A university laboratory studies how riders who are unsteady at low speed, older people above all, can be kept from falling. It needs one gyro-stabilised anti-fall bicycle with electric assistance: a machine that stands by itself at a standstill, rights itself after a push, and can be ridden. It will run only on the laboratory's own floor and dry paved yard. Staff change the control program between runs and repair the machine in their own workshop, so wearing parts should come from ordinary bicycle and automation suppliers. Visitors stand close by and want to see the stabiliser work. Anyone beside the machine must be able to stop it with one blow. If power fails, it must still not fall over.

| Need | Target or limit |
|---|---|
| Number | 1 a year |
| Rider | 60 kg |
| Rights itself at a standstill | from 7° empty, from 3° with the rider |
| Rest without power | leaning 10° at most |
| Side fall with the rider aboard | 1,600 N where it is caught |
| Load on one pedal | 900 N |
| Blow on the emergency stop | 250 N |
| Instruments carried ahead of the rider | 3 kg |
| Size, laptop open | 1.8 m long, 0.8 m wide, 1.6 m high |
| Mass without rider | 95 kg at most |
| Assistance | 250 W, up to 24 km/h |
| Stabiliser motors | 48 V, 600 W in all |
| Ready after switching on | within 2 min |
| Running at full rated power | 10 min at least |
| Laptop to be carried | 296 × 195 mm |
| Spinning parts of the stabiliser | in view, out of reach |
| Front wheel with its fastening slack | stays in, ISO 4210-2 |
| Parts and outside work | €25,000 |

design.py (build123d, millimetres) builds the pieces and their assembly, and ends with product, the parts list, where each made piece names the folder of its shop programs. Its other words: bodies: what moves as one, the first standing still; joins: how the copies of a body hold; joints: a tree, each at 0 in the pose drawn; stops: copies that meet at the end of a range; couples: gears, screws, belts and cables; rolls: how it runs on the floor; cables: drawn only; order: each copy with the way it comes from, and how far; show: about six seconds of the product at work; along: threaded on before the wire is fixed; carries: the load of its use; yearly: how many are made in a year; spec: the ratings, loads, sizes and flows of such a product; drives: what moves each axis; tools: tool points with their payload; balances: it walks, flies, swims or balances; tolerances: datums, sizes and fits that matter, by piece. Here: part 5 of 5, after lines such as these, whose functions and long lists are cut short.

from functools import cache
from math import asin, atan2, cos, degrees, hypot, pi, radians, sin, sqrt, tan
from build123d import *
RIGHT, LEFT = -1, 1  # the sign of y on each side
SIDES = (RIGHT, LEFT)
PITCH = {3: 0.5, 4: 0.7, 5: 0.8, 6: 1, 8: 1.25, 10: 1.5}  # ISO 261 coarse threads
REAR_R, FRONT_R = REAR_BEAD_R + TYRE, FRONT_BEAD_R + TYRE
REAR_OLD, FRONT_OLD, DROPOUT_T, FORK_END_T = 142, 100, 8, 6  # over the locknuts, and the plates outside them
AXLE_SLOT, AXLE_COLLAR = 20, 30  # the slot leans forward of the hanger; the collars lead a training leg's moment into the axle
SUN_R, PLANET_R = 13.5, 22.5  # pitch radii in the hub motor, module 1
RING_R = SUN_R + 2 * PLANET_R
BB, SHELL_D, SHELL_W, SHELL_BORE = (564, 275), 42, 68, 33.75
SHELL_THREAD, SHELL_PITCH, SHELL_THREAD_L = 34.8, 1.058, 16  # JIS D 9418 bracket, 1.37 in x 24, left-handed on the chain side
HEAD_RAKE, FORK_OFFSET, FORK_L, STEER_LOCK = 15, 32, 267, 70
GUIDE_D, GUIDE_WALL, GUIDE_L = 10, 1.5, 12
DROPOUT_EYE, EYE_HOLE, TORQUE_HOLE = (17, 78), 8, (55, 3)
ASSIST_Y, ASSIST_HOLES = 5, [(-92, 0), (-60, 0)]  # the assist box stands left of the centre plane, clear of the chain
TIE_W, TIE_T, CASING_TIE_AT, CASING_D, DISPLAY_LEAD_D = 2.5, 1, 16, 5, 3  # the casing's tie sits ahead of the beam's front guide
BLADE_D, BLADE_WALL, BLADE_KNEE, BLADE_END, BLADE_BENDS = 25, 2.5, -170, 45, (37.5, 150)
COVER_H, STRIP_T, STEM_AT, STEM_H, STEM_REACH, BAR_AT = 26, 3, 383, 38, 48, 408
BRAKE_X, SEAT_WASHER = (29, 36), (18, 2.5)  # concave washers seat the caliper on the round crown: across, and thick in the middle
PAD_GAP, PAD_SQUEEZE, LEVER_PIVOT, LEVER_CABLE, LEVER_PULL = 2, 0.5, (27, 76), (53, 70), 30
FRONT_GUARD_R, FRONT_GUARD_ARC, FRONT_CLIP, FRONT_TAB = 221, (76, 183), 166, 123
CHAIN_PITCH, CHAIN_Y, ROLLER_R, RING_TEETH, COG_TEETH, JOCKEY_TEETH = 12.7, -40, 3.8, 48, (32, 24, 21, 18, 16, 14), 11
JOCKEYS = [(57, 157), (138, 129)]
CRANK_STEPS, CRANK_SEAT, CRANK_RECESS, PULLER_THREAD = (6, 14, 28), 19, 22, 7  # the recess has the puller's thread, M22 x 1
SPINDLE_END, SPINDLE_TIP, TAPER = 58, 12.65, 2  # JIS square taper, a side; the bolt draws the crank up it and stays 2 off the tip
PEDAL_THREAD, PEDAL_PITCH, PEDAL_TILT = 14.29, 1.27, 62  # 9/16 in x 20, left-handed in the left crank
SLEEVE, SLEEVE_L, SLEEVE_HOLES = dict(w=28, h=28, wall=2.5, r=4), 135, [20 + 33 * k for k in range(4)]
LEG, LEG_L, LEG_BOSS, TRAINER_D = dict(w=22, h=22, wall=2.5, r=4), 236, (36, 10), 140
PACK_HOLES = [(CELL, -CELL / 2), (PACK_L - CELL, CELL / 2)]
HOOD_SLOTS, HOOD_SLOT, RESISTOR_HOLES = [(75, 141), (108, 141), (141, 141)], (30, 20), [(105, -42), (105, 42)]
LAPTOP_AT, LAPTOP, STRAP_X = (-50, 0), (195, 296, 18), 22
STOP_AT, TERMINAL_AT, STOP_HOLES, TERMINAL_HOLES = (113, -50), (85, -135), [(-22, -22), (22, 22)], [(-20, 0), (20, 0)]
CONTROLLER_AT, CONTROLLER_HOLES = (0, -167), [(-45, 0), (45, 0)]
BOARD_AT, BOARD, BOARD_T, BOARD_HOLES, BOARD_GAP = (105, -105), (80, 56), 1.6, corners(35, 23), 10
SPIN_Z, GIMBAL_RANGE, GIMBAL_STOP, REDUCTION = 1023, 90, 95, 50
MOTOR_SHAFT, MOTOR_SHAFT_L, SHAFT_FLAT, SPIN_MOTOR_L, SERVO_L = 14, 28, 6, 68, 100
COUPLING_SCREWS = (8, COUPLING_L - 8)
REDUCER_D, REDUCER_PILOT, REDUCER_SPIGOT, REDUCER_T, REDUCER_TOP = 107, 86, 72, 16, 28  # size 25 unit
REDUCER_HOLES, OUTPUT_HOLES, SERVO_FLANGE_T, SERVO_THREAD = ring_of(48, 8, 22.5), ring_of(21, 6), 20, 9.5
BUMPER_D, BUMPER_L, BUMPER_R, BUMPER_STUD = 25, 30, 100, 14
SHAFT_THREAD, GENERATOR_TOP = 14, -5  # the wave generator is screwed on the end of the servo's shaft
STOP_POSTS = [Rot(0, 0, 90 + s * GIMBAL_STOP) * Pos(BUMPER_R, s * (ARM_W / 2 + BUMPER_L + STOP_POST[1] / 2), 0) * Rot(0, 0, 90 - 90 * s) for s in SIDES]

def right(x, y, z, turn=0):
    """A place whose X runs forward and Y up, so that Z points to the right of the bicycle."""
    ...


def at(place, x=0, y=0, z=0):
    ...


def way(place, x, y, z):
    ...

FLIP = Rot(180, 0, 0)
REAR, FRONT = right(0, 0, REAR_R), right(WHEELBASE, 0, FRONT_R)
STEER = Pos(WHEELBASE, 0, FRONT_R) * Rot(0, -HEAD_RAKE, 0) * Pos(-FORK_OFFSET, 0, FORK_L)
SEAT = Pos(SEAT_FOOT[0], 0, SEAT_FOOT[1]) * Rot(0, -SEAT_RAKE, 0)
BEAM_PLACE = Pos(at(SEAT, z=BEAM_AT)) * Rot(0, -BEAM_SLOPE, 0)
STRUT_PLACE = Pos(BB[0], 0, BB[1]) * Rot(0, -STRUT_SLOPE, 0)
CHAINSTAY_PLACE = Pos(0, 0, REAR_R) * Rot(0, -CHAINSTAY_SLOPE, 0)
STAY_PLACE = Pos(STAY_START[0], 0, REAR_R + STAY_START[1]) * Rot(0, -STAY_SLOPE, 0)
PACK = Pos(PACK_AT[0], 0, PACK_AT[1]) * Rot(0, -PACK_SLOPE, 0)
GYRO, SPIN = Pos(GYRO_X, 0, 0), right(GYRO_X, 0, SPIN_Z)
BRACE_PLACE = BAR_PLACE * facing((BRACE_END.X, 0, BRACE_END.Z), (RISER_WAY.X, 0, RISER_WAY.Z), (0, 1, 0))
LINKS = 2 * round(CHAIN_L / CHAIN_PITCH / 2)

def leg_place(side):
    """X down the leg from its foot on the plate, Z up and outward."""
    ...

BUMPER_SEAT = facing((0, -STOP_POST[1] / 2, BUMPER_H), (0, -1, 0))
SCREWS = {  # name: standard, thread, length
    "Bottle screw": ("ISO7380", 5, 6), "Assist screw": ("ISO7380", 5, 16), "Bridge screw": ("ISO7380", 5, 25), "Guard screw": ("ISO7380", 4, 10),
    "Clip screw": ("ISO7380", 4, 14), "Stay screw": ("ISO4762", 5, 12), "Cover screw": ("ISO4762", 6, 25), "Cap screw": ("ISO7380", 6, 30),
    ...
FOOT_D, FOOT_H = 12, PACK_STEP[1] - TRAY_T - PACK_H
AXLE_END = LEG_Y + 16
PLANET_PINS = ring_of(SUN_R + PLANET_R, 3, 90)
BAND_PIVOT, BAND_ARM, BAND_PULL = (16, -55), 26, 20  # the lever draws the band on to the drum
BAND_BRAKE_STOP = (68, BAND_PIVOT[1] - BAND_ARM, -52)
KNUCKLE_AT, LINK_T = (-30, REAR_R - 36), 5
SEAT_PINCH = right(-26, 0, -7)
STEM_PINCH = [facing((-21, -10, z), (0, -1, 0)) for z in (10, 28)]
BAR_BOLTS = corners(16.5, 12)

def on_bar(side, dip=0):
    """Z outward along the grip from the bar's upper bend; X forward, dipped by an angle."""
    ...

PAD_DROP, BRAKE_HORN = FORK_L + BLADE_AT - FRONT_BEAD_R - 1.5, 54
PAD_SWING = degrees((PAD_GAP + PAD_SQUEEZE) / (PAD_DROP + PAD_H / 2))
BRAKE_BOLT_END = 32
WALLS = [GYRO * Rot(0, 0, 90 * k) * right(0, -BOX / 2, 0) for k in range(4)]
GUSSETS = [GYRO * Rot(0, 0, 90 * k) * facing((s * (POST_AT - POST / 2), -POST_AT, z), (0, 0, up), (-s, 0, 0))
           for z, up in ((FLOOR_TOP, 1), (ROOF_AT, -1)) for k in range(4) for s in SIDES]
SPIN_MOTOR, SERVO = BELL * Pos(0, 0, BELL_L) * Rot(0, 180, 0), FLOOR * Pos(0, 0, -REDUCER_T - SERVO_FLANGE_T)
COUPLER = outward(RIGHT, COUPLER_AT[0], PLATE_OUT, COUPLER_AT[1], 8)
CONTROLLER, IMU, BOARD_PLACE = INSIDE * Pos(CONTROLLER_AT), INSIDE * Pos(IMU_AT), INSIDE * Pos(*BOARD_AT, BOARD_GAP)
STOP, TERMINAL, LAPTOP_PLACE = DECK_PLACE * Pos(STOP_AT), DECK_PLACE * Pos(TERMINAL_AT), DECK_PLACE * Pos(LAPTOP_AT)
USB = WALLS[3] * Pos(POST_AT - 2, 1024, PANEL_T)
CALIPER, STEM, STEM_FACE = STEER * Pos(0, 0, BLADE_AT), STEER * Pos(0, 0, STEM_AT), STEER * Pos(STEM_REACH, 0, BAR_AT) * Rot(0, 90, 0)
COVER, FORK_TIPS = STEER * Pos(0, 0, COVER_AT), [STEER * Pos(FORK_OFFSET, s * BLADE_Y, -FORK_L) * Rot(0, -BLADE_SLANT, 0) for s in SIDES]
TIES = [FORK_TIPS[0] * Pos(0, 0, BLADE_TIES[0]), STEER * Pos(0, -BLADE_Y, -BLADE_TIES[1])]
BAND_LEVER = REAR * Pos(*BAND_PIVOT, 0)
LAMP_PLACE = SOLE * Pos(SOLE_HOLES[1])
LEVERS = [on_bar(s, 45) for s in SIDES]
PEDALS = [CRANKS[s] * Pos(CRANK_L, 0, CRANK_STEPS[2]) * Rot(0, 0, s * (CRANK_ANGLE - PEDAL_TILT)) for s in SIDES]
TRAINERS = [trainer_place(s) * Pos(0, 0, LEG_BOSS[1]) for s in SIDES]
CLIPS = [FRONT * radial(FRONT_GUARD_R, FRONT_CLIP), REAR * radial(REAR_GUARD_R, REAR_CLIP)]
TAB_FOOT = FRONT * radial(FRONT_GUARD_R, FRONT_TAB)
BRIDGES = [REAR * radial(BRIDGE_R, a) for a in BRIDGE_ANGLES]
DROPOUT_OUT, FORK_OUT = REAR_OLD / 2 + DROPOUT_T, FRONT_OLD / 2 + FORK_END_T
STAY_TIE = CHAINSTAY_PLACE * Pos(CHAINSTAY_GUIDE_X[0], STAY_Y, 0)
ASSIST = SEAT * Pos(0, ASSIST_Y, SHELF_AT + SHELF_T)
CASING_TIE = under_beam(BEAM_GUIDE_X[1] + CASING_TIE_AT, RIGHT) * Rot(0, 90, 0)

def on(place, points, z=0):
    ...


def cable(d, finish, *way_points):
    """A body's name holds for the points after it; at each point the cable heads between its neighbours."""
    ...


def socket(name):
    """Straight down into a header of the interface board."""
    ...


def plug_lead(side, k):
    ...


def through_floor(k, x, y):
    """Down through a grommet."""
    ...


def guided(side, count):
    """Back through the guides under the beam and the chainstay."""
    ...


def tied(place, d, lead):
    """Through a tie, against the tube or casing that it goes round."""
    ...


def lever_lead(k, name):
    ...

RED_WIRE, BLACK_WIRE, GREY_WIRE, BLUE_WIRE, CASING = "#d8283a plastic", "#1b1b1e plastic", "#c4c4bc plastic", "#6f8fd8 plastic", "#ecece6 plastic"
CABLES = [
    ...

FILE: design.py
    cable(2.5, BLUE_WIRE, *socket("encoder")[::-1], (40, -128, 858), (-60, -134, 850), (-100, -134, 840), *through_floor(1, 1, 0), (-85, -140, 772), (20, -138, 768), (40, -128, 735),
          (33, -130, 694), (64, -126, 659), (107, -122, 652), (138, -122, 682), (150, -122, 726), (184, -122, 741), (225, -122, 710), (241, -123, 662), (227, -123, 595),
          (197, -123, 519), (154, -116, 466), (116, -114, 448), (99, -114, 471), (95, -115, 513), at(COUPLER, 5, -45, 13)),
    cable(3, BLACK_WIRE, *socket("right drive")[::-1], (70, -118, 866), (-60, -122, 856), (-100, -126, 842), *through_floor(1, 4, 0), (-85, -120, 772), (15, -114, 752),
          (42, -114, 690), (24, -116, 650), *plug_lead(RIGHT, 1)[::-1]),
    cable(3, BLACK_WIRE, *socket("left drive")[::-1], (134, -80, 866), (144, 0, 862), (120, 100, 850), (10, 140, 842), *through_floor(0, 1, 4), (10, 136, 745), (44, 120, 660),
          (30, 117, 592), *plug_lead(LEFT, 1)[::-1]),
    cable(3, BLUE_WIRE, at(CONTROLLER, -60, 0, 38), at(CONTROLLER, -74, 3, 38), (-114, -148, 842), *through_floor(1, 1, -3.6), (-90, -128, 764), (0, -120, 748), (24, -118, 708),
          *plug_lead(RIGHT, 0)[::-1]),
    cable(3, BLUE_WIRE, at(CONTROLLER, -60, 0, 46), at(CONTROLLER, -74, 3, 46), (-116, -142, 848), *through_floor(1, 1, 3.6), (-114, -100, 768), (-105, 60, 765), (-40, 110, 752),
          (32, 116, 700), (50, 117, 600), (20, 117, 546), *plug_lead(LEFT, 0)[::-1]),
    cable(3.5, BLACK_WIRE, at(LAPTOP_PLACE, 26, -LAPTOP[1] / 2 + 6, 9), at(LAPTOP_PLACE, 25, -LAPTOP[1] / 2 - 10, 9), (-66, -172, 1256), (-123, -168, 1263), (-165, -168, 1268),
          (-205, -168, 1250), (-220, -168, 1197), at(USB, 0, 110, 9), at(USB, 0, 90, 9)),
    cable(4.5, "#4a4a48 plastic", at(USB, 0, 0, 9), at(USB, 0, -25, 9), (-224, -172, 903), (-219, -172, 815), (-185, -166, 762), (-110, -160, 742), (-30, -156, 750), (-8, -150, 772),
          (-40, -148, 790), (-105, -156, 786), (-128, -162, 764), (-90, -168, 746), (-48, -160, 752), (-50, -136, 764), (-92, -126, 762), *through_floor(1, -3, 0)[::-1],
          (-118, -138, 858), at(CONTROLLER, -78, 3, 68), at(CONTROLLER, -60, 0, 68)),
    # assist system and lamp
    cable(5, BLACK_WIRE, at(ASSIST, -105, 20, 16), at(ASSIST, -125, 24, 16), (330, 58, 290), (215, 80, 245), (140, 75, 236), at(STAY_TIE, 8, 0, -20.1), at(STAY_TIE, -8, 0, -20.1),
          (80, 88, 230), (50, 124, 236), (18, 146, 247), (0, AXLE_END + 13, REAR_R), (0, AXLE_END, REAR_R)),
    cable(2.5, BLACK_WIRE, at(ASSIST, -20, 24, 12), at(ASSIST, -8, 24, 12), (514, 36, 334), (540, 43, 305), (BB[0] - 12, SHELL_W / 2 + 2, BB[1] + 12)),
    cable(DISPLAY_LEAD_D, BLACK_WIRE, at(ASSIST, -20, 24, 30), at(ASSIST, -8, 24, 30), (530, 30, 350), (610, 32, 335), (682, 20, 364), (812, -4, 402),
          at(CASING_TIE, GUIDE_D - 1, 0, -CASING_TIE_AT), *tied(CASING_TIE, CASING_D, DISPLAY_LEAD_D), (924, -10, 449), (933, -22, 461), (940, -27, 494), (977, -30, 603),
          "steering", (984, -32, 760), (986, -15, 900), (968, 45, 1000), at(on_bar(LEFT), -8, -26, -6), at(on_bar(LEFT), -10, -26, 14)),
    *[cable(1.8, BLACK_WIRE, "steering", at(FRONT, 6 + e, 5, 45), (1108 + e, -47, 222), *[at(tie, BLADE_D / 2 + 1.3, e, z) for tie in TIES for z in (-6, 6)],
            (1036 + e, -58, 410), (1054 + e, -28, 480), (1090, -16 + e, 527), (1150, -10 + e, 527), at(LAMP_PLACE, -20, e, -18), at(LAMP_PLACE, -7, e, -18)) for e in (-1, 1)],
    # Bowden cables: front brake, rear brake, derailleur
    cable(CASING_D, CASING, *lever_lead(0, "front lever"), (982, -80, 940), (992, 10, 830), (996, 48, 700), (1026, 54, 530), "left shoe", at(CALIPER, BRAKE_X[1] + 3, BRAKE_HORN, 34),
          "right shoe", at(CALIPER, BRAKE_X[1] + 3, BRAKE_HORN, -8)),
    cable(CASING_D, CASING, *lever_lead(1, "rear lever"), (984, 85, 940), (990, 40, 830), "frame", (1004, 38, 620), (1004, 38, 510), (955, 22, 462), *guided(LEFT, 2), (180, 54, 208),
          at(REAR, BAND_BRAKE_STOP[0] + 22, *BAND_BRAKE_STOP[1:]), at(REAR, *BAND_BRAKE_STOP), "band lever", at(BAND_LEVER, 4, -BAND_ARM, BAND_BRAKE_STOP[2])),
    cable(CASING_D, CASING, "steering", at(on_bar(RIGHT), 44, 2, 17), at(on_bar(RIGHT), 44, 2, -8), (988, -75, 970), (990, -46, 830), (994, -44, 745), "frame", (1016, -42, 657), (1028, -42, 560),
          (1009, -40, 493), (955, -22, 462), at(CASING_TIE), *guided(RIGHT, 3), (84, -86, 231), (54, -109, 242), (4, -111, 272), (-50, -102, 262), (-82, -93, 229), (-74, -87, 193), (-43, -86, 182)),
]

# ---------------------------------------------------------------- product

def copies(names):
    """'Beam, Leg-2, Post-1:4' gives Beam-1, Leg-2 and Post-1 to Post-4."""
    out = []
    for item in names.split(", "):
        name, _, numbers = item.partition("-")
        first, _, last = (numbers or "1").partition(":")
        out += [f"{name}-{k}" for k in range(int(first), int(last or first) + 1)]
    return out


def made(material, finish, names):
    return {name: {"folder": name.lower().replace(" ", "_"), "material": material, "finish": finish} for name in names.split(", ")}


def unit(sold_as, parts):
    """parts: name: (finish, material, grams, and threads if it has any)"""
    return {name: {"bought": sold_as, **dict(zip(("finish", "material", "grams", "threads"), data))} for name, data in parts.items()}


def thread(d, start, end, male=False, pitch=None, **hand):
    return {"male": male, "d": d, "pitch": pitch or PITCH[d], "from": list(start), "to": list(end), **hand}


def threads(d, points, z0, z1):
    return [thread(d, (x, y, z0), (x, y, z1)) for x, y in points]


def joined(how, first, others):
    return [[a, b, how] for a in copies(first) for b in copies(others)]


def paired(how, first, second):
    return [[a, b, how] for a, b in zip(copies(first), copies(second))]


def put(names, come_from=None, travel=0, **more):
    step = {"put": [names] if names[0] == "@" else copies(names), **more}
    return {**step, "from": list(come_from), "travel": travel} if come_from is not None else step


def each(name, places, travel, first=1):
    """Copies that come in one by one, each down the Z of its place."""
    return [put(f"{name}-{k}", way(place, 0, 0, 1), travel) for k, place in enumerate(places, first)]

def group(name, *steps):
    return {"group": name, "steps": list(steps)}


def hinge(name, on_body, place, **more):
    return {"name": name, "type": "hinge", "on": on_body, "moves": name, "at": list(place.position), "axis": list(way(place, 0, 0, 1)), **more}


STEEL, ALLOY, SHEET_ALLOY, RED, WHITE = "structural steel S355", "aluminium 6061-T6", "aluminium 5052-H32", "#d9232a paint", "#e6e9f0 paint"
BLACK, BLACK_PLASTIC, ZINC, RUBBER = "#17171a paint", "#1b1b1e plastic", "zinc steel", "black rubber"
UP, DOWN, AHEAD, BEHIND, TO_RIGHT, TO_LEFT = (0, 0, 1), (0, 0, -1), (1, 0, 0), (-1, 0, 0), (0, -1, 0), (0, 1, 0)
OUT = {1: TO_RIGHT, 2: TO_LEFT}
UP_HEAD, FORE_HEAD, UP_SEAT = way(STEER, 0, 0, 1), way(STEER, 1, 0, 0), way(SEAT, 0, 0, 1)
DOWN_FORK = way(FORK_TIPS[0], 0, 0, -1)
STAY_SWING = 40  # the front stay is hooked on below the mudguard and swung up
PACK_WAY = (0.5, 0, 1)  # between the gyro box and the seat tube
ROLLING = Rot(180, 0, 0)  # a wheel's joint turns forward about +y

PIECES = {
    **made(STEEL, RED, "Beam, Seat tube, Bracket box, Strut, Lock bracket, Chainstay, Right seat stay, Left seat stay, Lower bridge, Upper bridge, "
           "Right dropout, Left dropout, Rack eye, Rail eye, Cable guide, Bottle boss, Rail boss, Bracket shell, Assist shelf, Fork end, Blade tip, Stay cap, Stay brace, Eye spacer"),
    **made(STEEL, WHITE, "Head tube, Steerer, Crown"),
    **made("mild steel S235", WHITE, "Right blade, Left blade"),
    **made(STEEL, BLACK, "Handlebar, Chain rail"),
    **made("mild steel S235", BLACK, "Bar brace, Front guard stay, Rear guard stay, Basket rim, Hoop A, Hoop B, Hoop C, Hoop D, Hoop E, Long rib, "
           "Cross rib A, Cross rib B, Cross rib C, Cross rib D, Basket sole, Basket clamp, Basket prop"),
    **made("mild steel S235", ZINC, "Guard tab, Basket bracket, Leg boss, Leg pad"),
    **made(STEEL, ZINC, "Leg plate, Leg sleeve, Leg, Stop arm, Axle bush, Stay bush"),
    **made("steel C45", "blackened steel", "Chainring"),
    **made("steel C45", "steel", "Flywheel, Spin shaft, Output adapter, Top pivot"),
    **made(ALLOY, "#17171a anodised", "Lower cup, Stem spacer, Top cap, Ring guard"),
    **made(ALLOY, "#77797d anodised", "Upper cup, Head cover"),
    **made("aluminium 6063-T6", WHITE, "Front mudguard, Rear mudguard"),
    **made(ALLOY, "aluminium", "Right crank, Left crank, Spider, Rail spacer, Side plate, Cross spacer, Riser, Bulkhead, Floor plate, Top plate, Post, "
           "Deck spacer, Near cheek, Motor cheek, Band, Motor band, Band end, Lower yoke, Upper yoke, Motor bell, Servo flange, Top housing, Stop post"),
    **made(SHEET_ALLOY, "#2c2e30 paint", "Pack tray, Hood"),
    **made("PC", "clear", "Panel, Upper panel, Lower panel"),
    **made("ABS", "#d9dbc8 plastic", "Deck"),
    **made("FR4", "green plastic", "Interface board"),
    **{name: {"bought": f"{standard} M{d}x{length}"} for name, (standard, d, length) in SCREWS.items()},
    **{name: {"bought": size} for name, size in {
        "Wing nut": "DIN315 M6", "Deck washer": "ISO7089 M6", "Rear washer": "ISO7089 M12", "Front nut": "ISO4032 M10x1", "Rear nut": "ISO4032 M12x1.25",
        "Guard nut": "ISO10511 M4", "Bridge nut": "ISO7040 M5", "Lamp nut": "ISO7040 M5", "Basket nut": "ISO7040 M5", "Sole nut": "ISO7040 M5",
        "Rail nut": "ISO7040 M5", "Brake nut": "ISO7040 M6", "Leg nut": "ISO7040 M6", "Clinch nut": "CLINCH M5", "Tray foot": f"FOOT {FOOT_D}x{FOOT_H}", "Tray pin": "ISO2338 5x12",
        "Limit pin": "ISO2338 5x16", "Spider dowel": "ISO2338 5x12", "Yoke dowel": "ISO2338 5x16", "Bearing inner ring": "BEARING 6004",
        "Bearing outer ring": "BEARING 6004"}.items()},
    # bicycle components
    **unit("front wheel 16 x 1.75 with hub dynamo 6 V 2.4 W", {
        "Front tyre": (RUBBER, "rubber", 600), "Front rim": ("aluminium", "aluminium", 330), "Front spoke": ("blackened steel", "steel", 4),
        "Spoke reflector": ("#dcdce4 plastic", "acrylic", 18), "Dynamo shell": (BLACK, "aluminium", 330), "Dynamo coil": ("copper", "copper", 260),
        "Dynamo axle": ("steel", "steel", 150, [thread(10, (0, 0, s * 52), (0, 0, s * 72), True, 1) for s in SIDES]),
        "Dynamo inner ring": ("steel", "steel", 7), "Dynamo outer ring": ("steel", "steel", 15)}),
    **unit("rear wheel 20 x 1.75 with planetary hub motor 24 V 250 W on a tempered 42CrMo4 axle, freewheel and band brake", {
        "Rear tyre": (RUBBER, "rubber", 780), "Rear rim": ("aluminium", "aluminium", 450), "Rear spoke": ("blackened steel", "steel", 4),
        "Hub shell": (BLACK, "aluminium", 1150), "Hub cover": (BLACK, "aluminium", 300), "Hub stator": ("steel", "steel", 620),
        "Hub axle": ("steel", "alloy steel 42CrMo4", 340, [thread(12, (0, 0, s * DROPOUT_OUT), (0, 0, s * AXLE_END), True, 1.25) for s in SIDES]),
        "Hub winding": ("copper", "copper", 420), "Hall board": ("green plastic", "FR4", 15), "Hub rotor": ("steel", "steel", 800),
        "Hub carrier": ("steel", "steel", 300), "Planet": ("#e8ecdf plastic", "PA6", 22), "Ring gear": ("blackened steel", "steel", 300),
        "Hub inner ring": ("steel", "steel", 14), "Hub outer ring": ("steel", "steel", 26), "Freewheel": ("#3a332b paint", "steel", 410),
        "Freewheel core": ("blackened steel", "steel", 110), "Band lever": ("steel", "steel", 12), "Brake drum": ("steel", "steel", 170),
        "Band brake": (BLACK, "steel", 280, threads(5, [TORQUE_HOLE], -REAR_OLD / 2, -60))}),
    **unit("headset cartridge bearing 30.15 x 41 x 6.5, 45 x 45 degrees", {"Head inner ring": ("steel", "steel", 9), "Head outer ring": ("steel", "steel", 14)}),
    **unit("crown race 30 for 1 1/8 in, 45 degrees", {"Crown race": ("blackened steel", "steel", 7)}),
    **unit("split compression ring 1 1/8 in, 45 degrees", {"Compression ring": ("aluminium", "aluminium", 2)}),
    **unit("threadless stem 1 1/8 in x 48", {
        "Stem": (BLACK, "aluminium", 150, [thread(5, at(p, z=-11), at(p, z=-20)) for p in STEM_PINCH]
                 + [thread(5, (STEM_REACH - 1, y, BAR_AT - STEM_AT + z), (STEM_REACH - 14, y, BAR_AT - STEM_AT + z)) for z, y in BAR_BOLTS])}),
    **unit("stem face plate for a 22 bar", {"Stem plate": (BLACK, "aluminium", 25)}),
    **unit("star nut 1 1/8 in", {"Star nut": ("steel", "steel", 10, threads(6, [(0, 0)], 14, 0))}),
    **unit("comfort saddle on a 30.8 post", {"Saddle": ("#222225 plastic", "foam", 650), "Seat post": (BLACK, "aluminium", 260)}),
    **unit("slit seat collar 35, M6", {"Seat clamp": (BLACK, "aluminium", 35, [thread(6, at(SEAT_PINCH, z=-1.5), at(SEAT_PINCH, z=-11))])}),
    **unit("seat lever bolt M6 x 24", {"Seat lever": ("#3c3c40 paint", "steel", 60, [thread(6, at(SEAT_PINCH, z=5), at(SEAT_PINCH, z=-13), True)])}),
    **unit("winged rubber grip 22 x 113", {"Grip": (RUBBER, "rubber", 70)}),
    **unit("slit foam bar pad 38 x 150", {"Brace pad": ("#e0262c plastic", "foam", 10)}),
    **unit("brake lever with bar clamp 22", {"Lever bracket": (BLACK, "aluminium", 50), "Brake lever": ("#3c3c40 paint", "aluminium", 35)}),
    **unit("six-speed thumb shifter with bar clamp 22", {"Shifter": (BLACK_PLASTIC, "ABS", 90)}),
    **unit("assist display with bar clamp 22", {"Display": ("#2e2f33 plastic", "ABS", 70)}),
    **unit("rear-view mirror with bar clamp 22", {"Mirror arm": (BLACK, "steel", 70), "Mirror": ("#2e2f33 plastic", "ABS", 70),
                                                  "Mirror glass": ("chrome", "glass", 18), "Mirror reflector": ("#c8c8d0 plastic", "acrylic", 3)}),
    **unit("side-pull caliper brake, 84 reach", {"Right brake arm": ("#2e2f33 paint", "aluminium", 70), "Left brake arm": ("#2e2f33 paint", "aluminium", 65),
                                                 "Brake bolt": ("steel", "steel", 40, [thread(6, (0, 0, -10), (0, 0, -BRAKE_BOLT_END), True)]), "Brake pad": (RUBBER, "rubber", 6)}),
    **unit("concave brake washer 6 x 18 for a round crown", {"Brake washer": ("steel", "steel", 6)}),
    **unit("mudguard end trim 56", {"Guard trim": (BLACK_PLASTIC, "PVC", 3)}),
    **unit("push-on cap for a nut 16 across", {"Nut cap": (BLACK_PLASTIC, "LDPE", 3)}),
    **unit("mudguard stay clip for 4 wire", {"Stay clip": (BLACK_PLASTIC, "PA6", 2)}),
    **unit("LED dynamo lamp 6 V 2.4 W", {"Lamp": (BLACK_PLASTIC, "ABS", 60, [thread(5, (0, 0, 0), (0, 0, 11), True)]), "Lamp lens": ("chrome", "acrylic", 12)}),
    **unit("assist battery 25 V 3 Ah, seven 18650 cells, with fuse, protection, thermistor and 15 A controller with key line and speed limit set at the display", {
        "Assist box": ("#45484c plastic", "ABS", 650, threads(5, ASSIST_HOLES, 0, 16))}),
    **unit("torque-sensing bottom bracket cartridge 68 x 116, JIS taper, 1.37 x 24 left-hand", {
        "Cartridge": ("steel", "steel", 170, [thread(SHELL_THREAD, (0, 0, SHELL_W / 2), (0, 0, SHELL_W / 2 - SHELL_THREAD_L + 2), True, SHELL_PITCH, left=True)]),
        "Spindle": ("steel", "steel", 180, [thread(8, (0, 0, s * SPINDLE_END), (0, 0, s * (SPINDLE_END - 18)), pitch=1) for s in SIDES])}),
    **unit("bottom bracket cup 1.37 x 24", {"Cartridge cup": ("steel", "steel", 35, [thread(SHELL_THREAD, (0, 0, 0), (0, 0, 2 - SHELL_THREAD_L), True, SHELL_PITCH)])}),
    **unit("crank bolt M8 x 1", {"Crank bolt": ("steel", "steel", 14, [thread(8, (0, 0, 0), (0, 0, -16), True, 1)])}),
    **unit("crank dust cap M22 x 1", {"Crank cap": ("#d5d7cc plastic", "PP", 2, [thread(CRANK_RECESS, (0, 0, 0), (0, 0, -5), True, 1)])}),
    **unit("chainring sleeve nut M8 x 0.75", {"Ring nut": ("steel", "steel", 3, [thread(8, (0, 0, -7.5), (0, 0, 1.5), pitch=0.75)])}),
    **unit("chainring bolt M8 x 0.75", {"Ring bolt": ("steel", "steel", 4, [thread(8, (0, 0, 0), (0, 0, -10), True, 0.75)])}),
    **unit("pair of platform pedals 9/16 x 20, right-hand and left-hand", {
        "Pedal spindle": ("steel", "steel", 80, [thread(PEDAL_THREAD, (0, 0, 0), (0, 0, -12), True, PEDAL_PITCH)]),
        "Left pedal spindle": ("steel", "steel", 80, [thread(PEDAL_THREAD, (0, 0, 0), (0, 0, -12), True, PEDAL_PITCH, left=True)]),
        "Pedal": ("#85868a plastic", "PP", 100), "Pedal reflector": ("#f09a1c plastic", "acrylic", 2)}),
    **unit(f"roller chain 1/2 x 3/32 in, {LINKS} links", {"Chain": ("#3a332b paint", "steel", 360)}),
    **unit("six-speed rear derailleur with link and sprung cage", {"Derailleur": (BLACK, "aluminium", 200), "Derailleur cage": (ZINC, "steel", 80), "Jockey": (BLACK_PLASTIC, "acetal (POM)", 8)}),
    **unit("derailleur bolt M10 x 1", {"Hanger bolt": ("blackened steel", "steel", 16, [thread(10, (0, 0, -LINK_T), (0, 0, -LINK_T - DROPOUT_T), True, 1)])}),
    **unit("training wheel 140 on an M10 axle", {"Trainer axle": ("steel", "steel", 40, [thread(10, (0, 0, 0), (0, 0, -LEG_BOSS[1]), True)]),
                                                 "Trainer disc": ("#f2f2f6 plastic", "PP", 100), "Trainer tyre": ("#3b3b3e rubber", "rubber", 150), "Trainer cap": (BLACK_PLASTIC, "PP", 8)}),
    # gyro unit
    **unit("strain wave reducer unit size 25, 50:1, with cross roller bearing", {
        "Circular spline": ("steel", "steel", 620), "Cross roller ring": ("blackened steel", "steel", 330), "Cross rollers": ("steel", "steel", 45),
        "Flexspline": ("steel", "steel", 390, threads(6, OUTPUT_HOLES, REDUCER_TOP, REDUCER_TOP - 13)),
        "Wave generator": ("steel", "steel", 190)}),
    **unit("servo motor frame 60, 48 V 400 W, 3000 rpm, with encoder", {
        "Servo case": (BLACK, "aluminium", 380), "Servo stator": ("copper", "steel", 600),
        "Servo rotor": ("steel", "steel", 380, threads(5, [(0, 0)], MOTOR_SHAFT_L, MOTOR_SHAFT_L - SHAFT_THREAD)),
        "Encoder": (BLACK_PLASTIC, "PBT-GF30", 70), "Servo inner ring": ("steel", "steel", 7), "Servo outer ring": ("steel", "steel", 15)}),
    **unit("brushless motor frame 60, 48 V 200 W, 3000 rpm, with Hall sensors", {
        "Spin motor case": (BLACK, "aluminium", 290), "Spin stator": ("copper", "steel", 320), "Spin rotor": ("steel", "steel", 220),
        "Spin inner ring": ("steel", "steel", 7), "Spin outer ring": ("steel", "steel", 15)}),
    **unit("bellows coupling 32 x 40, bores 14", {"Coupling": ("aluminium", "aluminium", 60, [thread(5, (0, 16, z), (0, 7, z)) for z in COUPLING_SCREWS])}),
    **unit("wave spring washer 35 x 41, free height 3, 100 N at 2", {"Wave washer": ("blackened steel", "spring steel", 1)}),
    **unit("gusset bracket 50 x 50 x 20", {"Gusset": ("aluminium", "aluminium", 38)}),
    **unit("cellular polyurethane buffer 25 x 30 with M6 stud, 10 J", {"Bumper": ("#d9c58a rubber", "rubber", 16, [thread(6, (0, 0, 0), (0, 0, -BUMPER_STUD), True)])}),
    **unit("nylon P-clip 11", {"Cable clip": (BLACK_PLASTIC, "PA6", 2)}),
    **unit("nylon cable tie 4.8 x 200", {"Stay tie": (BLACK_PLASTIC, "PA6", 1)}),
    **unit("nylon cable tie 3.6 x 140", {"Blade tie": (BLACK_PLASTIC, "PA6", 1)}),
    **unit("nylon cable tie 2.5 x 100", {"Lead tie": (BLACK_PLASTIC, "PA6", 0.3)}),
    **unit("nylon cable tie 2.5 x 60", {"Casing tie": (BLACK_PLASTIC, "PA6", 0.2)}),
    **unit("inductive sensor 12 V NPN, 4 mm range", {"Gimbal sensor": ("#e07a1c plastic", "PBT-GF30", 12)}),
    **unit("six-axis inertial sensor 5 V", {"Inertial sensor": ("#cfc9ae paint", "aluminium", 160)}),
    **unit("real-time controller 12 V 4 W", {"Controller": (BLACK_PLASTIC, "ABS", 200, threads(4, CONTROLLER_HOLES, 0, 10)), "Controller terminal": ("#a9adaa plastic", "PA6", 20)}),
    **unit("servo drive 20-80 V, 20 A, 40 A peak, with shunt output, enable and limit inputs and mating plugs", {
        "Servo drive": (BLACK, "aluminium", 870), "Link plug": ("steel", "zinc", 25), "Signal plug": ("steel", "zinc", 45), "Feedback plug": ("steel", "zinc", 45),
        "Power plug": ("#4fae6e plastic", "PA6", 20)}),
    **unit("D-sub 15 inline plug and socket", {"Lead coupler": ("#d6d6d2 plastic", "ABS", 60)}),
    **unit("NiMH pack 48 V 3 Ah, 40 sub-C cells, with 20 A fuse, thermistor, plug and charge lead", {
        "Pack case": ("#38373c plastic", "PVC", 200, threads(5, PACK_HOLES, 0, 16)), "Pack cells": ("#14b457 plastic", "steel", 2300)}),
    **unit("two-pole main switch 60 V 50 A", {"Main switch": (BLACK_PLASTIC, "PA6", 110), "Switch knob": ("#d9232a plastic", "PA6", 12)}),
    **unit("two-pole DC contactor 100 A, coil 48 V 8 W with suppressor", {"Contactor": (BLACK_PLASTIC, "PBT-GF30", 450)}),
    **unit("covered six-way bus bar 60 A", {"Return bar": (BLACK_PLASTIC, "PA6", 60)}),
    **unit("four-pole charge socket 60 V 10 A, D-size flange", {"Charge socket": ("steel", "zinc", 25)}),
    **unit("twin braking resistor 2 x 10 ohm 50 W", {"Braking resistor": ("brass", "aluminium", 90, threads(4, [(0, y) for _, y in RESISTOR_HOLES], 0, -5))}),
    **unit("latching stop button in its box, three NC contacts 60 V 2 A", {
        "Stop box": ("#2e2f33 plastic", "PC", 60, threads(4, STOP_HOLES, 0, 11)), "Stop lid": ("#f0dc28 plastic", "PC", 25),
        "Stop switch": (BLACK_PLASTIC, "PA6", 45), "Stop button": ("#e8282c plastic", "PA6", 15)}),
    **unit("four-way terminal strip 30 A, two ways fused 2 A", {"Terminal strip": (BLACK_PLASTIC, "PA6", 40, threads(4, TERMINAL_HOLES, 0, 11))}),
    **unit("laptop 11.6 in with its own battery", {"Laptop": ("#35363a plastic", "PC-ABS", 850), "Laptop lid": ("#6e7079 plastic", "PC-ABS", 350)}),
    **unit("nylon cable tie 4.8 x 700", {"Laptop strap": ("#e6e6ea plastic", "PA6", 4)}),
    **unit("USB to serial adapter with adhesive pad", {"USB adapter": ("#e4e4d6 plastic", "ABS", 45)}),
    **unit("hexagon standoff M3 x 10, male and female", {"Standoff": ("brass", "brass", 2, [thread(3, (0, 0, 0), (0, 0, -6), True), thread(3, (0, 0, BOARD_GAP), (0, 0, BOARD_GAP - 6))])}),
    **unit("ribbed tube plug 40 x 40", {"Box plug": (BLACK_PLASTIC, "LDPE", 6)}),
    **unit("ribbed tube plug 35 x 20", {"Lock plug": ("#d9232a plastic", "LDPE", 3)}),
    **unit("rubber grommet for a 15.5 hole in 12 plate", {"Grommet": (RUBBER, "rubber", 4)}),
}
PIECES["Laptop strap"]["flexible"] = PIECES["Stay tie"]["flexible"] = PIECES["Blade tie"]["flexible"] = True
PIECES["Lead tie"]["flexible"] = PIECES["Casing tie"]["flexible"] = True

HOOP_SET, CROSS_RIBS = "Basket rim, Hoop A, Hoop B, Hoop C, Hoop D, Hoop E", "Cross rib A, Cross rib B-1:2, Cross rib C-1:2, Cross rib D-1:2"
FRONT_TURNS = "Front tyre, Front rim, Front spoke-1:28, Spoke reflector, Dynamo shell, Dynamo outer ring-1:2"
FRONT_STANDS = "Dynamo axle, Dynamo coil, Dynamo inner ring-1:2"
REAR_TURNS = "Rear tyre, Rear rim, Rear spoke-1:36, Hub shell, Hub cover, Ring gear, Hub outer ring-1:2, Freewheel core, Brake drum"
REAR_INSIDE = "Hub axle, Hub stator, Hub winding, Hall board, Hub carrier, Hub inner ring-1:2, Band brake, Band lever, Hub rotor, Planet-1:3, Freewheel"
MIRROR_SET = "Mirror arm, Mirror, Mirror glass, Mirror reflector"

BODIES = {
    "frame": "Beam",
    "steering": "Steerer, Crown, Right blade, Left blade, Blade tip-1:2, Fork end-1:2, Blade tie-1:2, Head inner ring-1:2, Crown race, Compression ring, "
                "Head cover, Limit pin, Cover screw, Stem spacer, Stem, Stem screw-1:2, "
                "Stem plate, Bar screw-1:4, Star nut, Top cap, Cap screw, Handlebar, Bar brace, Brace pad, Grip-1:2, Lever bracket-1:2, Shifter, Display, "
                f"{MIRROR_SET}, Brake bolt, Brake washer-1:2, Brake nut, Guard tab, Front mudguard, Guard trim, Front guard stay, Stay clip-1, Clip screw-1, Guard screw, "
                f"Guard nut-1, Guard nut-3, {HOOP_SET}, Long rib-1:6, {CROSS_RIBS}, Basket sole, Basket bracket, Basket clamp, Basket screw-1:2, Basket prop, "
                f"Basket nut-1:2, Sole screw, Sole nut, Lamp nut, Lamp, Lamp lens, {FRONT_STANDS}, Axle bush-1:2, Front nut-1:2, Nut cap-1:2",
    "front wheel": FRONT_TURNS, "rear wheel": REAR_TURNS, "freewheel": "Freewheel", "hub rotor": "Hub rotor", **{f"planet {k}": f"Planet-{k}" for k in (1, 2, 3)},
    "crank": "Spindle, Right crank, Left crank, Crank bolt-1:2, Crank cap-1:2, Spider, Spider screw-1:4, Spider dowel-1:4, Chainring, Ring guard, Ring nut-1:4, Ring bolt-1:4, "
             "Pedal spindle, Left pedal spindle",
    "right pedal": "Pedal-1, Pedal reflector-1:2", "left pedal": "Pedal-2, Pedal reflector-3:4",
    "guide pulley": "Jockey-1", "tension pulley": "Jockey-2",
    "right trainer": "Trainer disc-1, Trainer tyre-1, Trainer cap-1", "left trainer": "Trainer disc-2, Trainer tyre-2, Trainer cap-2",
    "front lever": "Brake lever-1", "rear lever": "Brake lever-2", "right shoe": "Right brake arm, Brake pad-1", "left shoe": "Left brake arm, Brake pad-2",
    "band lever": "Band lever",
    "gimbal": "Flexspline, Stop arm, Output adapter, Lower yoke, Upper yoke, Output screw-1:6, Yoke dowel-1:4, Near cheek, Motor cheek, Cheek screw-1:8, Band, Motor band, "
              "Band screw-1:12, Band end-1:2, Band end screw-1:8, Bearing outer ring-1:2, Bearing inner ring-3, Wave washer, Motor bell, Spin motor case, Spin stator, "
              "Spin outer ring-1:2, Motor screw-1:4, Top pivot, Pivot screw-1:4, Cable clip, Cable clip screw",
    "servo rotor": "Servo rotor, Servo inner ring-1:2, Wave generator, Hub screw",
    "flywheel": "Flywheel, Spin shaft, Flywheel screw-1:6, Bearing inner ring-1:2, Coupling, Coupling screw-1:2, Spin rotor, Spin inner ring-1:2",
    "stop button": "Stop button",
}

JOINS = [
    # TIG welds of the frame, fork, bar and legs
    *joined("weld", "Bracket shell", "Bracket box, Strut"), *joined("weld", "Bracket box", "Seat tube, Chainstay-1:2"),
    *joined("weld", "Beam", "Seat tube, Head tube, Strut, Bottle boss-1:2, Rail boss, Cable guide-6:9"),
    *joined("weld", "Seat tube", "Lock bracket, Assist shelf, Right seat stay, Left seat stay"),
    *joined("weld", "Chainstay-1", "Stay cap-1, Lower bridge, Stay brace, Cable guide-1:3"), *joined("weld", "Chainstay-2", "Stay cap-2, Lower bridge, Stay brace, Cable guide-4:5"),
    *paired("weld", "Right dropout, Left dropout", "Stay cap-1:2"), *paired("weld", "Right dropout, Rack eye-1:2, Left dropout, Rack eye-3:4", "Eye spacer-1:6"),
    *joined("weld", "Right seat stay", "Right dropout, Upper bridge, Rack eye-1:2, Rail eye"), *joined("weld", "Left seat stay", "Left dropout, Upper bridge, Rack eye-3:4"),
    *joined("weld", "Crown", "Steerer, Right blade, Left blade"), *paired("weld", "Right blade, Left blade, Fork end-1:2", "Blade tip-1:2, Blade tip-1:2"),
    *joined("weld", "Handlebar", "Bar brace"),
    *paired("weld", "Leg plate-1:2, Leg-1:2", "Leg sleeve-1:2, Leg boss-1:2"),
    *joined("weld", "Basket rim", f"Long rib-1:6, {CROSS_RIBS}"), *joined("weld", "Hoop A, Hoop B, Hoop C, Hoop D, Hoop E", "Long rib-1, Long rib-6, Cross rib D-1:2"),
    *joined("weld", "Basket sole", "Long rib-3:4"),
    *joined("press", "Head tube", "Lower cup, Upper cup"), *paired("press", "Head cover, Steerer, Bracket box, Lock bracket", "Limit pin, Star nut, Box plug, Lock plug"),
    *joined("press", "Lower yoke", "Yoke dowel-1:2"), *joined("press", "Upper yoke", "Yoke dowel-3:4"),
    *joined("press", "Spin shaft", "Bearing inner ring-1:2"), *joined("press", "Top pivot", "Bearing inner ring-3"),  # its outer ring floats, held by the balls
    *joined("press", "Right crank", "Spider dowel-1:4"), *joined("press", "Crown", "Crown race"), *paired("press", "Front nut-1:2", "Nut cap-1:2"),
    *joined("press", "Side plate-1", "Tray pin-1:2"), *joined("press", "Side plate-2", "Tray pin-3:4"),
    *joined("press", "Pack tray-1", "Clinch nut-1:2, Clinch nut-7:8"), *joined("press", "Pack tray-2", "Clinch nut-3:4, Clinch nut-9:10"),
    *joined("press", "Hood", "Clinch nut-5:6, Clinch nut-11:12"),
    *joined("press", "Handlebar", "Grip-1:2"), *joined("press", "Bar brace", "Brace pad"),
    *joined("clamp", "Seat clamp", "Seat tube, Seat post"),  # the collar draws the slit tube on to the post
    *joined("clamp", "Stem", "Steerer, Handlebar"), *joined("clamp", "Head cover", "Steerer"),
    *joined("clamp", "Handlebar", "Lever bracket-1:2, Shifter, Display, Mirror arm"),
    *joined("tie", "Laptop strap", "Laptop, Deck"), *joined("tie", "Stay tie", "Chainstay-2"), *joined("tie", "Blade tie-1:2", "Right blade"),
    *joined("tie", "Lead tie-1:2", "Left seat stay"),
    *joined("glue", "USB adapter", "Panel-3"),  # by a pad of foam tape
    *joined("glue", "Mirror", "Mirror glass, Mirror reflector"), *joined("snap", "Mirror", "Mirror arm"),
    *joined("glue", "Front mudguard", "Guard trim"), *joined("glue", "Pack tray-2", "Tray foot-1:4"),
]

JOINTS = [
    hinge("gimbal", "frame", GYRO * Pos(0, 0, SPIN_Z), range=[-GIMBAL_RANGE, GIMBAL_RANGE]),
    hinge("servo rotor", "frame", SERVO), hinge("flywheel", "gimbal", SPIN),
    hinge("steering", "frame", STEER, range=[-STEER_LOCK, STEER_LOCK], holds_by="hand"),
    hinge("front wheel", "steering", FRONT * ROLLING), hinge("rear wheel", "frame", REAR * ROLLING), hinge("hub rotor", "frame", REAR * ROLLING),
    *[hinge(f"planet {k}", "frame", place * ROLLING) for k, place in enumerate(on(REAR, PLANET_PINS, 9), 1)],
    hinge("freewheel", "frame", REAR * ROLLING),  # its pawls drive the rear wheel forward only, so the motor never turns the pedals
    hinge("crank", "frame", right(BB[0], 0, BB[1]) * ROLLING), hinge("right pedal", "crank", PEDALS[0]), hinge("left pedal", "crank", PEDALS[1]),
    *[hinge(name, "frame", right(x, CHAIN_Y, z) * ROLLING) for name, (x, z) in zip(("guide pulley", "tension pulley"), JOCKEYS)],
    hinge("right trainer", "frame", TRAINERS[0]), hinge("left trainer", "frame", TRAINERS[1]),
    *[hinge(name, "steering", place * right(LEVER_PIVOT[0], 0, LEVER_PIVOT[1]), range=[0, LEVER_PULL], holds_by="hand")
      for name, place in zip(("front lever", "rear lever"), LEVERS)],
    hinge("right shoe", "steering", CALIPER * Pos(BRAKE_X[1], 0, 0) * Rot(0, 90, 0), range=[0, PAD_SWING]),
    hinge("left shoe", "steering", CALIPER * Pos(BRAKE_X[0], 0, 0) * Rot(0, -90, 0), range=[0, PAD_SWING]),
    hinge("band lever", "frame", BAND_LEVER * Pos(0, 0, -55), range=[0, BAND_PULL]),
    {"name": "stop button", "type": "slide", "on": "frame", "moves": "stop button", "at": list(at(STOP, z=60)), "axis": DOWN, "range": [0, 4],
     "holds_by": ["Stop switch-1", "Stop button-1"]},
]

COUPLES = [
    {"follows": "servo rotor", "drive": "gimbal", "ratio": -REDUCTION, "between": ["Wave generator-1", "Flexspline-1"], "unit": True},
    *[{"follows": f"planet {k}", "drive": "rear wheel", "ratio": RING_R / PLANET_R, "between": [f"Planet-{k}", "Ring gear-1"], "unit": True} for k in (1, 2, 3)],
    {"follows": "hub rotor", "drive": "rear wheel", "ratio": -RING_R / SUN_R, "between": ["Hub rotor-1", "Ring gear-1"], "unit": True},  # its clutch is engaged
    {"follows": "freewheel", "drive": "crank", "between": ["Freewheel-1", "Chainring-1"], "belt": "Chain-1"},
    {"follows": "guide pulley", "drive": "crank", "between": ["Jockey-1", "Chainring-1"], "belt": "Chain-1", "crossed": True},
    {"follows": "tension pulley", "drive": "crank", "between": ["Jockey-2", "Chainring-1"], "belt": "Chain-1"},
    {"follows": "band lever", "drive": "rear lever", "ratio": BAND_PULL / LEVER_PULL, "cable": True},
    *[{"follows": f"{side} shoe", "drive": "front lever", "ratio": PAD_SWING / LEVER_PULL, "cable": True} for side in ("right", "left")],
]

ORDER = [
    # the frame is welded in a jig
    put("Bracket shell"), put("Bracket box", BEHIND, 40), put("Seat tube", UP, 40), put("Strut", way(STRUT_PLACE, 1, 0, 0), 40),
    put("Beam", way(BEAM_PLACE, 1, 0, 0.2), 60), put("Head tube", AHEAD, 50), put("Lock bracket, Assist shelf", way(SEAT, -1, 0, 0), 40),
    put("Bottle boss-1:2", UP, 20), put("Rail boss", TO_RIGHT, 20), put("Cable guide-6:9", DOWN, 20),
    group("right stays", put("Right dropout"), put("Stay cap-1", way(CHAINSTAY_PLACE, 1, 0, 0), 30), put("Chainstay-1", way(CHAINSTAY_PLACE, 1, 0, 0), 30),
          put("Right seat stay", way(STAY_PLACE, 1, 0, 0), 30), put("Rack eye-1:2", UP, 20), put("Rail eye, Cable guide-1:3", DOWN, 20), put("Eye spacer-1:3", TO_RIGHT, 20)),
    put("@right stays", TO_RIGHT, 60), put("Lower bridge, Upper bridge, Stay brace", TO_LEFT, 160),
    group("left stays", put("Left dropout"), put("Stay cap-2", way(CHAINSTAY_PLACE, 1, 0, 0), 30), put("Chainstay-2", way(CHAINSTAY_PLACE, 1, 0, 0), 30),
          put("Left seat stay", way(STAY_PLACE, 1, 0, 0), 30), put("Rack eye-3:4", UP, 20), put("Cable guide-4:5", DOWN, 20), put("Eye spacer-4:6", TO_LEFT, 20)),
    put("@left stays", TO_LEFT, 80),
    put("Box plug", BEHIND, 20), put("Lock plug", way(SEAT, -1, 0, 0), 20),
    put("Bottle screw-1:2", way(BEAM_PLACE, 0, 0, 1), 20), put("Assist box", way(SEAT, -1, 0, 0), 100), put("Assist screw-1:2", -UP_SEAT, 100),
    # fork, headset and handlebar
    put("Lower cup", -UP_HEAD, 30), put("Upper cup", UP_HEAD, 30),
    put("Head inner ring-1, Head outer ring-1", -UP_HEAD, 20), put("Head inner ring-2, Head outer ring-2", UP_HEAD, 20),
    group("fork", put("Steerer"), put("Crown", -UP_HEAD, 50),
          *[step for k, name in ((1, "Right blade"), (2, "Left blade"))
            for step in (put(name, OUT[k], 30), put(f"Blade tip-{k}", DOWN_FORK, 30), put(f"Fork end-{k}", DOWN_FORK, 30))],
          put("Star nut", UP_HEAD, 40), put("Crown race", UP_HEAD, 440)),
    put("@fork", -UP_HEAD, 450), put("Compression ring", UP_HEAD, 220),
    group("cover", put("Head cover"), put("Limit pin", UP_HEAD, 20)), put("@cover", UP_HEAD, 220),
    put("Basket bracket", UP_HEAD, 220), put("Stem spacer", UP_HEAD, 190), put("Stem", UP_HEAD, 50), put("Top cap", UP_HEAD, 20), put("Cap screw", UP_HEAD, 40),
    put("Stem screw-1:2", TO_RIGHT, 30), put("Cover screw", TO_LEFT, 20),
    group("bar", put("Handlebar"), put("Bar brace", way(BRACE_PLACE, 0, 0, 1), 250), put("Brace pad", way(BRACE_PLACE, 0, 0, 1), 40),
          put(MIRROR_SET, way(on_bar(RIGHT), 0, 0, 1), 180), put("Shifter", way(on_bar(RIGHT), 0, 0, 1), 170), put("Display", way(on_bar(LEFT), 0, 0, 1), 180),
          *[put(names, way(place, 0, 0, 1), 150) for k, place in enumerate(LEVERS, 1) for names in (f"Lever bracket-{k}, Brake lever-{k}", f"Grip-{k}")]),
    put("@bar", FORE_HEAD, 200), put("Stem plate", FORE_HEAD, 30), put("Bar screw-1:4", FORE_HEAD, 30),
    # mudguards, front brake, basket and wheels
    group("front guard", put("Front mudguard"), put("Guard tab", way(TAB_FOOT, 0, 0, 1), 20), put("Guard screw", way(TAB_FOOT, 0, 0, 1), 20),
          put("Guard nut-3", way(TAB_FOOT, 0, 0, -1), 30)),
    put("Brake washer-2", -FORE_HEAD, 20), put("@front guard", -UP_HEAD, 300),
    group("caliper", put("Brake bolt, Right brake arm, Left brake arm, Brake pad-1:2"), put("Basket prop", -FORE_HEAD, 200), put("Brake washer-1", -FORE_HEAD, 60)),
    put("@caliper", FORE_HEAD, 200), put("Brake nut", -FORE_HEAD, 20), put("Guard trim", way(FRONT * Rot(0, 0, FRONT_GUARD_ARC[0]), 0, -1, 0), 20),
    group("basket", put("Long rib-1:6"), *[put(name, DOWN, 220) for name in HOOP_SET.split(", ")], put(CROSS_RIBS, UP, 220), put("Basket sole", DOWN, 20),
          put("Lamp, Lamp lens", DOWN, 20), put("Lamp nut", UP, 220)),
    put("@basket", FORE_HEAD, 100), put("Sole screw", UP, 220), put("Sole nut", DOWN, 15),
    put("Basket clamp", path=[list(FORE_HEAD * 30), [0, 0, 120]]), put("Basket screw-1:2", FORE_HEAD, 30), put("Basket nut-1:2", -FORE_HEAD, 15),
    put(f"{FRONT_TURNS}, {FRONT_STANDS}", DOWN_FORK, 300),
    put("Front guard stay", turn={"at": list(FRONT.position), "axis": TO_RIGHT, "angle": STAY_SWING},
        path=[list(way(FRONT * Rot(0, 0, FRONT_CLIP + STAY_SWING), *move)) for move in ((-15, 0, 0), (0, 20, 0), (300, 0, 0))]),
    put("Stay clip-1", way(CLIPS[0], 0, 0, 1), 20), put("Guard nut-1", way(CLIPS[0], 0, 0, -1), 10),
    put("Clip screw-1", way(CLIPS[0], 0, 0, 1), 20),
    *[put(f"{name}-{k}", OUT[k], 30) for k in OUT for name in ("Axle bush", "Front nut", "Nut cap")], put("Blade tie-1:2", in_place="tied"),
    put("Rear mudguard", (-1, 0, -0.6), 700), *each("Bridge screw", [place * FLIP for place in BRIDGES], 40), *each("Bridge nut", BRIDGES, 15),
    put("Rear guard stay", way(CLIPS[1], 0, 0, 1), 100), *[put(f"{name}-{k}", OUT[k], 20) for k in OUT for name in ("Stay bush", "Stay screw")],
    put("Stay clip-2", way(CLIPS[1], 0, 0, 1), 20), put("Clip screw-2", way(CLIPS[1], 0, 0, 1), 20), put("Guard nut-2", way(CLIPS[1], 0, 0, -1), 30),
    put(f"{REAR_TURNS}, {REAR_INSIDE}", path=[list(way(REAR * Rot(0, 0, AXLE_SLOT), 0, -45, 0)), [0, 0, -30], [-300, 0, -400]]),
    put("Derailleur, Derailleur cage, Jockey-1:2", TO_RIGHT, 100), put("Hanger bolt", TO_RIGHT, 30),
    *[step for k, s in enumerate(SIDES, 1) for step in (
        group(f"leg {k}", put(f"Leg-{k}"), put(f"Leg boss-{k}", OUT[k], 20)),
        group(f"trainer {k}", put(f"Leg plate-{k}"), put(f"Leg sleeve-{k}", OUT[k], 20), put(f"@leg {k}", way(leg_place(s), 1, 0, 0), SLEEVE_L),
              put(f"Leg screw-{k}", way(leg_place(s), 0, 0, 1), 50), put(f"Leg nut-{k}", way(leg_place(s), 0, 0, -1), 20),
              put(f"Trainer axle-{k}, Trainer disc-{k}, Trainer tyre-{k}, Trainer cap-{k}", OUT[k], 30)),
        put(f"Leg pad-{k}", OUT[k], 50), put(f"@trainer {k}", OUT[k], 40), put(f"Rear washer-{k}", OUT[k], 30), put(f"Rear nut-{k}", OUT[k], 30))],
    put("Torque screw", TO_RIGHT, 45), put("Brake arm screw", TO_LEFT, 45), put("Stay tie", in_place="tied"),
    # cranks, chain and saddle
    put("Cartridge, Spindle", TO_RIGHT, 110), put("Cartridge cup", TO_LEFT, 50),
    group("chainset", put("Right crank"), put("Spider dowel-1:4", TO_LEFT, 20), put("Ring guard", TO_LEFT, 20),
          put("Spider", TO_LEFT, 20), put("Spider screw-1:4", TO_LEFT, 30), put("Chainring", TO_LEFT, 20),
          put("Ring nut-1:4", TO_LEFT, 20), put("Ring bolt-1:4", TO_RIGHT, 40)),
    put("Chain rail", path=[[0, -5, 0], [0, 0, -30], [0, -60, 0]]), put("Rail spacer", AHEAD, 30), put("Rail screw, Long rail screw", TO_RIGHT, 50), put("Rail nut", TO_LEFT, 14),
    put("@chainset", TO_RIGHT, 60), put("Left crank", TO_LEFT, 40), *[put(f"{name}-{k}", OUT[k], 40) for k in OUT for name in ("Crank bolt", "Crank cap")],
    put("Pedal spindle, Pedal-1, Pedal reflector-1:2", TO_RIGHT, 30), put("Left pedal spindle, Pedal-2, Pedal reflector-3:4", TO_LEFT, 30),
    put("Chain", in_place="threaded"),
    group("collar", put("Seat clamp"), put("Seat lever", TO_RIGHT, 30)), put("@collar", UP_SEAT, 70),
    # the mount with its drives: each cross piece is screwed to the left plate before the next comes
    *[group(f"plate {k}", put(f"Side plate-{k}"), put(f"Tray pin-{2 * k - 1}:{2 * k}", OUT[k], 20)) for k in OUT],
    group("bulkhead", put("Bulkhead"), put("Main switch, Switch knob", BEHIND, 60), put("Switch screw-1:2", BEHIND, 40),
          *[step for k in OUT for step in (put(f"Charge socket-{k}", BEHIND, 40), put(f"Socket screw-{2 * k - 1}:{2 * k}", BEHIND, 40))],
          put("Contactor", AHEAD, 20), put("Contactor screw-1:2", AHEAD, 60), put("Return bar", AHEAD, 20), put("Return screw-1:2", AHEAD, 60)),
    put("@plate 2", TO_LEFT, 40), put("Eye screw-4:6", TO_LEFT, 40),
    *[step for name, held_by in (*[(f"Cross spacer-{k}", 8 + k) for k in range(1, 5)], ("Riser", 13), ("@bulkhead", "14:16"))
      for step in (put(name, TO_RIGHT, 220), put(f"Plate screw-{held_by}", TO_LEFT, 30))],
    put("@plate 1", TO_RIGHT, 60), put("Eye screw-1:3, Plate screw-1:8, Spare screw-1:8", TO_RIGHT, 40),
    *[put(f"Servo drive-{k}, Link plug-{k}, Signal plug-{k}, Feedback plug-{k}, Power plug-{k}", OUT[k], 30) for k in OUT],
    put("Lead coupler", TO_RIGHT, 20), put("Drive screw-1:4, Drive screw-9", TO_RIGHT, 50), put("Drive screw-5:8", TO_LEFT, 50),
    # the gyro
    group("rotor", put("Spin shaft"), put("Flywheel", TO_RIGHT, 90), put("Flywheel screw-1:6", TO_RIGHT, 70),
          *[put(names, OUT[k], 60) for k in OUT for names in (("Band", "Motor band")[k - 1], f"Bearing inner ring-{k}, Bearing outer ring-{k}")],
          put("Band end-1", BEHIND, 20), put("Band end-2", AHEAD, 20),
          put("Band end screw-1:4", BEHIND, 30), put("Band end screw-5:8", AHEAD, 30)),
    group("top yoke", put("Upper yoke"), put("Yoke dowel-3", TO_RIGHT, 20), put("Yoke dowel-4", TO_LEFT, 20), put("Top pivot", UP, 20), put("Pivot screw-1:4", UP, 50),
          put("Bearing inner ring-3, Bearing outer ring-3", UP, 30)),
    group("servo", put("Servo case, Servo stator, Servo rotor, Encoder, Servo inner ring-1:2, Servo outer ring-1:2"), put("Servo flange", UP, 40),
          put("Servo screw-1:4", DOWN, 140), put("Wave generator", UP, 30), put("Hub screw", UP, 30)),
    *[group(f"buffer {k}", put(f"Stop post-{k}"), put(f"Bumper-{k}", way(place * BUMPER_SEAT, 0, 0, 1), 20)) for k, place in enumerate(STOP_POSTS, 1)],

    group("gyro",
          put("Floor plate"), put("Circular spline, Cross roller ring, Cross rollers, Flexspline", DOWN, 50), put("@servo", DOWN, 50), put("Reducer screw-1:8", DOWN, 160),
          put("@buffer 1", UP, 20), put("Stop screw-1:2", DOWN, 30), put("@buffer 2", UP, 20), put("Stop screw-3:4", DOWN, 30),
          put("Gimbal sensor-1:3, Standoff-1:4, Inertial sensor", UP, 40), put("Controller, Controller terminal", UP, 20),
          put("Controller screw-1:2", DOWN, 30), put("Interface board", UP, 30), put("Sensor screw-1:6, IMU screw-1:2, Board screw-1:4", UP, 50), put("Grommet-1:2", UP, 30),
          put("Stop arm", UP, 30), put("Output adapter", UP, 40), put("Lower yoke", UP, 30), put("Output screw-1:6", UP, 70),
          put("Yoke dowel-1", TO_RIGHT, 20), put("Yoke dowel-2", TO_LEFT, 20), put("Motor cheek", TO_LEFT, 200), put("Wave washer", TO_RIGHT, 60),
          put("@rotor", path=[[0, -42, 0], [0, 0, 400]]), put("@top yoke", TO_RIGHT, 120), put("Near cheek", path=[[0, -20, 0], [0, 0, 400]]),
          put("Cheek screw-1:4, Band screw-1:6", TO_RIGHT, 30), put("Cheek screw-5:8, Band screw-7:12", TO_LEFT, 30),
          put("Motor bell", TO_LEFT, 70), put("Coupling", TO_LEFT, 70), put("Coupling screw-1", UP, 50),
          put("Spin motor case, Spin stator, Spin rotor, Spin inner ring-1:2, Spin outer ring-1:2", TO_LEFT, 50), put("Motor screw-1:4", TO_LEFT, 90), put("Coupling screw-2", UP, 50),
          put("Cable clip", TO_LEFT, 20), put("Cable clip screw", TO_LEFT, 20), put("Post-1:4", UP, 20), put("Post screw-1:4", DOWN, 40)),
    put("@gyro", UP, 200), put("Floor bolt-1:4", UP, 50),
    put("Gusset-1:8", UP, 420), put("Gusset screw-1:8", UP, 420), *each("Gusset screw", [place * Rot(0, 90, 0) for place in GUSSETS[:8]], 20, 17),
    group("roof", put("Top plate"), put("Gusset-9:16", DOWN, 20), put("Gusset screw-9:16", DOWN, 70)),
    put("@roof", UP, 80), put("Post screw-5:8", UP, 40), *each("Gusset screw", [place * Rot(0, 90, 0) for place in GUSSETS[8:]], 20, 25),
    put("Top housing", UP, 30), put("Housing screw-1:4", UP, 30),
    put("Upper panel, Lower panel", TO_RIGHT, 20), *each("Panel", WALLS[1:], 20),
    *[put(f"Panel screw-{6 * k + 1}:{6 * k + 6}", way(place, 0, 0, 1), 20) for k, place in enumerate(WALLS)], put("USB adapter", BEHIND, 20),
    group("deck", put("Deck"), put("Stop box, Stop lid, Stop switch, Stop button", UP, 20), put("Terminal strip", UP, 20), put("Deck unit screw-1:4", DOWN, 20)),
    put("Deck stud, Deck screw-1:4", UP, 20), put("Deck spacer-1:5", UP, 50), put("@deck", UP, 30), put("Deck washer-1:4", UP, 30), put("Wing nut-1:4", UP, 30),
    put("Laptop, Laptop lid", UP, 30), put("Laptop strap", in_place="tied"),
    # the packs go in last; they are charged in place
    *[group(f"pack {k}", put(f"Pack tray-{k}"), put(f"Clinch nut-{2 * k - 1}:{2 * k}", TO_LEFT, 10), put(f"Clinch nut-{2 * k + 5}:{2 * k + 6}", TO_RIGHT, 10),
            put(f"Pack case-{k}, Pack cells-{k}", way(PACK, 0, 0, 1), 50), put(f"Pack screw-{2 * k - 1}:{2 * k}", way(PACK, 0, 0, -1), 20),
            *[put("Tray foot-1:4", way(PACK, 0, 0, -1), 20)] * (k == 2)) for k in (1, 2)],
    group("hood", put("Hood"), put("Clinch nut-5:6", TO_LEFT, 10), put("Clinch nut-11:12", TO_RIGHT, 10), put("Braking resistor", way(PACK, 0, 0, -1), 70),
          put("Resistor screw-1:2", way(PACK, 0, 0, 1), 20)),
    put("@pack 1", PACK_WAY, 300), put("@pack 2", PACK_WAY, 300), put("@hood", way(PACK, 1, 0, 0), 120), put("Tray screw-1:6", TO_RIGHT, 20), put("Tray screw-7:12", TO_LEFT, 20),
    put("Saddle, Seat post", UP_SEAT, 160), put("Lead tie-1:2, Casing tie", in_place="tied"),
]

PEDALLED = COG_TEETH[0] / RING_TEETH  # crank turns to one of the rear wheel

product = {
    "name": "Gyro-stabilised anti-fall bicycle",
    "yearly": 1,
    "pieces": PIECES,
    "bodies": {name: copies(names) for name, names in BODIES.items()},
    "joins": JOINS,
    "tolerances": {"together": [["Spider", "Right crank"]]},
    "joints": JOINTS,
    "stops": [{"joint": "steering", "at": s * STEER_LOCK, "between": ["Limit pin-1", "Upper cup-1"]} for s in SIDES],
    "couples": COUPLES,
    "drives": [
        {"joint": "gimbal", "by": ["Servo stator-1", "Servo rotor-1"], "rated": 39, "peak": 98, "speed": 360, "brake": False},  # 1.27 N m x 50, limited by the reducer
        {"joint": "flywheel", "by": ["Spin stator-1", "Spin rotor-1"], "rated": 0.64, "peak": 1.9, "speed": 18000, "brake": False},
        {"joint": "rear wheel", "by": ["Hub stator-1", "Hub rotor-1"], "rated": 9.4, "peak": 30, "speed": 1530, "brake": False},  # 250 W at 24 km/h
    ],
    "rolls": {"along": AHEAD, "wheels": [["front wheel", "Front tyre-1"], ["rear wheel", "Rear tyre-1"]], "driven_by": "rear wheel"},
    "balances": True,
    "tools": [{"on": "Saddle-1", "at": [380, 0, 822], "payload_kg": 60}],
    "carries": [{"on": ["Seat post-1"], "newtons": 600}, {"on": ["Basket sole-1"], "newtons": 30}],
    "cables": CABLES,
    "order": ORDER,
    "show": [
        {"move": {"flywheel": 720}, "seconds": 1},
        {"move": {"flywheel": 1800, "gimbal": 60, "rear wheel": 120, "crank": 120 * PEDALLED, "steering": 12}, "seconds": 1.2},
        {"move": {"flywheel": 3240, "gimbal": -60, "rear wheel": 330, "crank": 330 * PEDALLED, "steering": -12}, "seconds": 1.6},
        {"move": {"flywheel": 4320, "gimbal": 30, "rear wheel": 480, "crank": 480 * PEDALLED, "steering": 6}, "seconds": 1.2},
        {"move": {"flywheel": 5400, "gimbal": 0, "rear wheel": 540, "steering": 0, "front lever": LEVER_PULL, "rear lever": LEVER_PULL}, "seconds": 1},
    ],
    # The flywheel stores 35 N m s at 3000 rpm. At 360 degrees a second the gimbal gives 220 N m of roll at its middle, and none at its limit 0.25 s later:
    # that rights the empty bicycle from 8 degrees, and one with a rider from 4. Beyond that it settles on a training wheel, and the rider starts upright.
    "spec": {"grams": 76000, "volts": 48, "watts": 600, "loads": [
        {"joint": "gimbal", "newton_metres": 98}, {"on": "Trainer axle-1", "newtons": 1600, "way": UP}, {"on": "Pedal spindle-1", "newtons": 900, "way": DOWN},
        {"on": "Grip-1", "newtons": 300, "way": DOWN}, {"on": "Stop box-1", "newtons": 250, "way": DOWN}]},
}
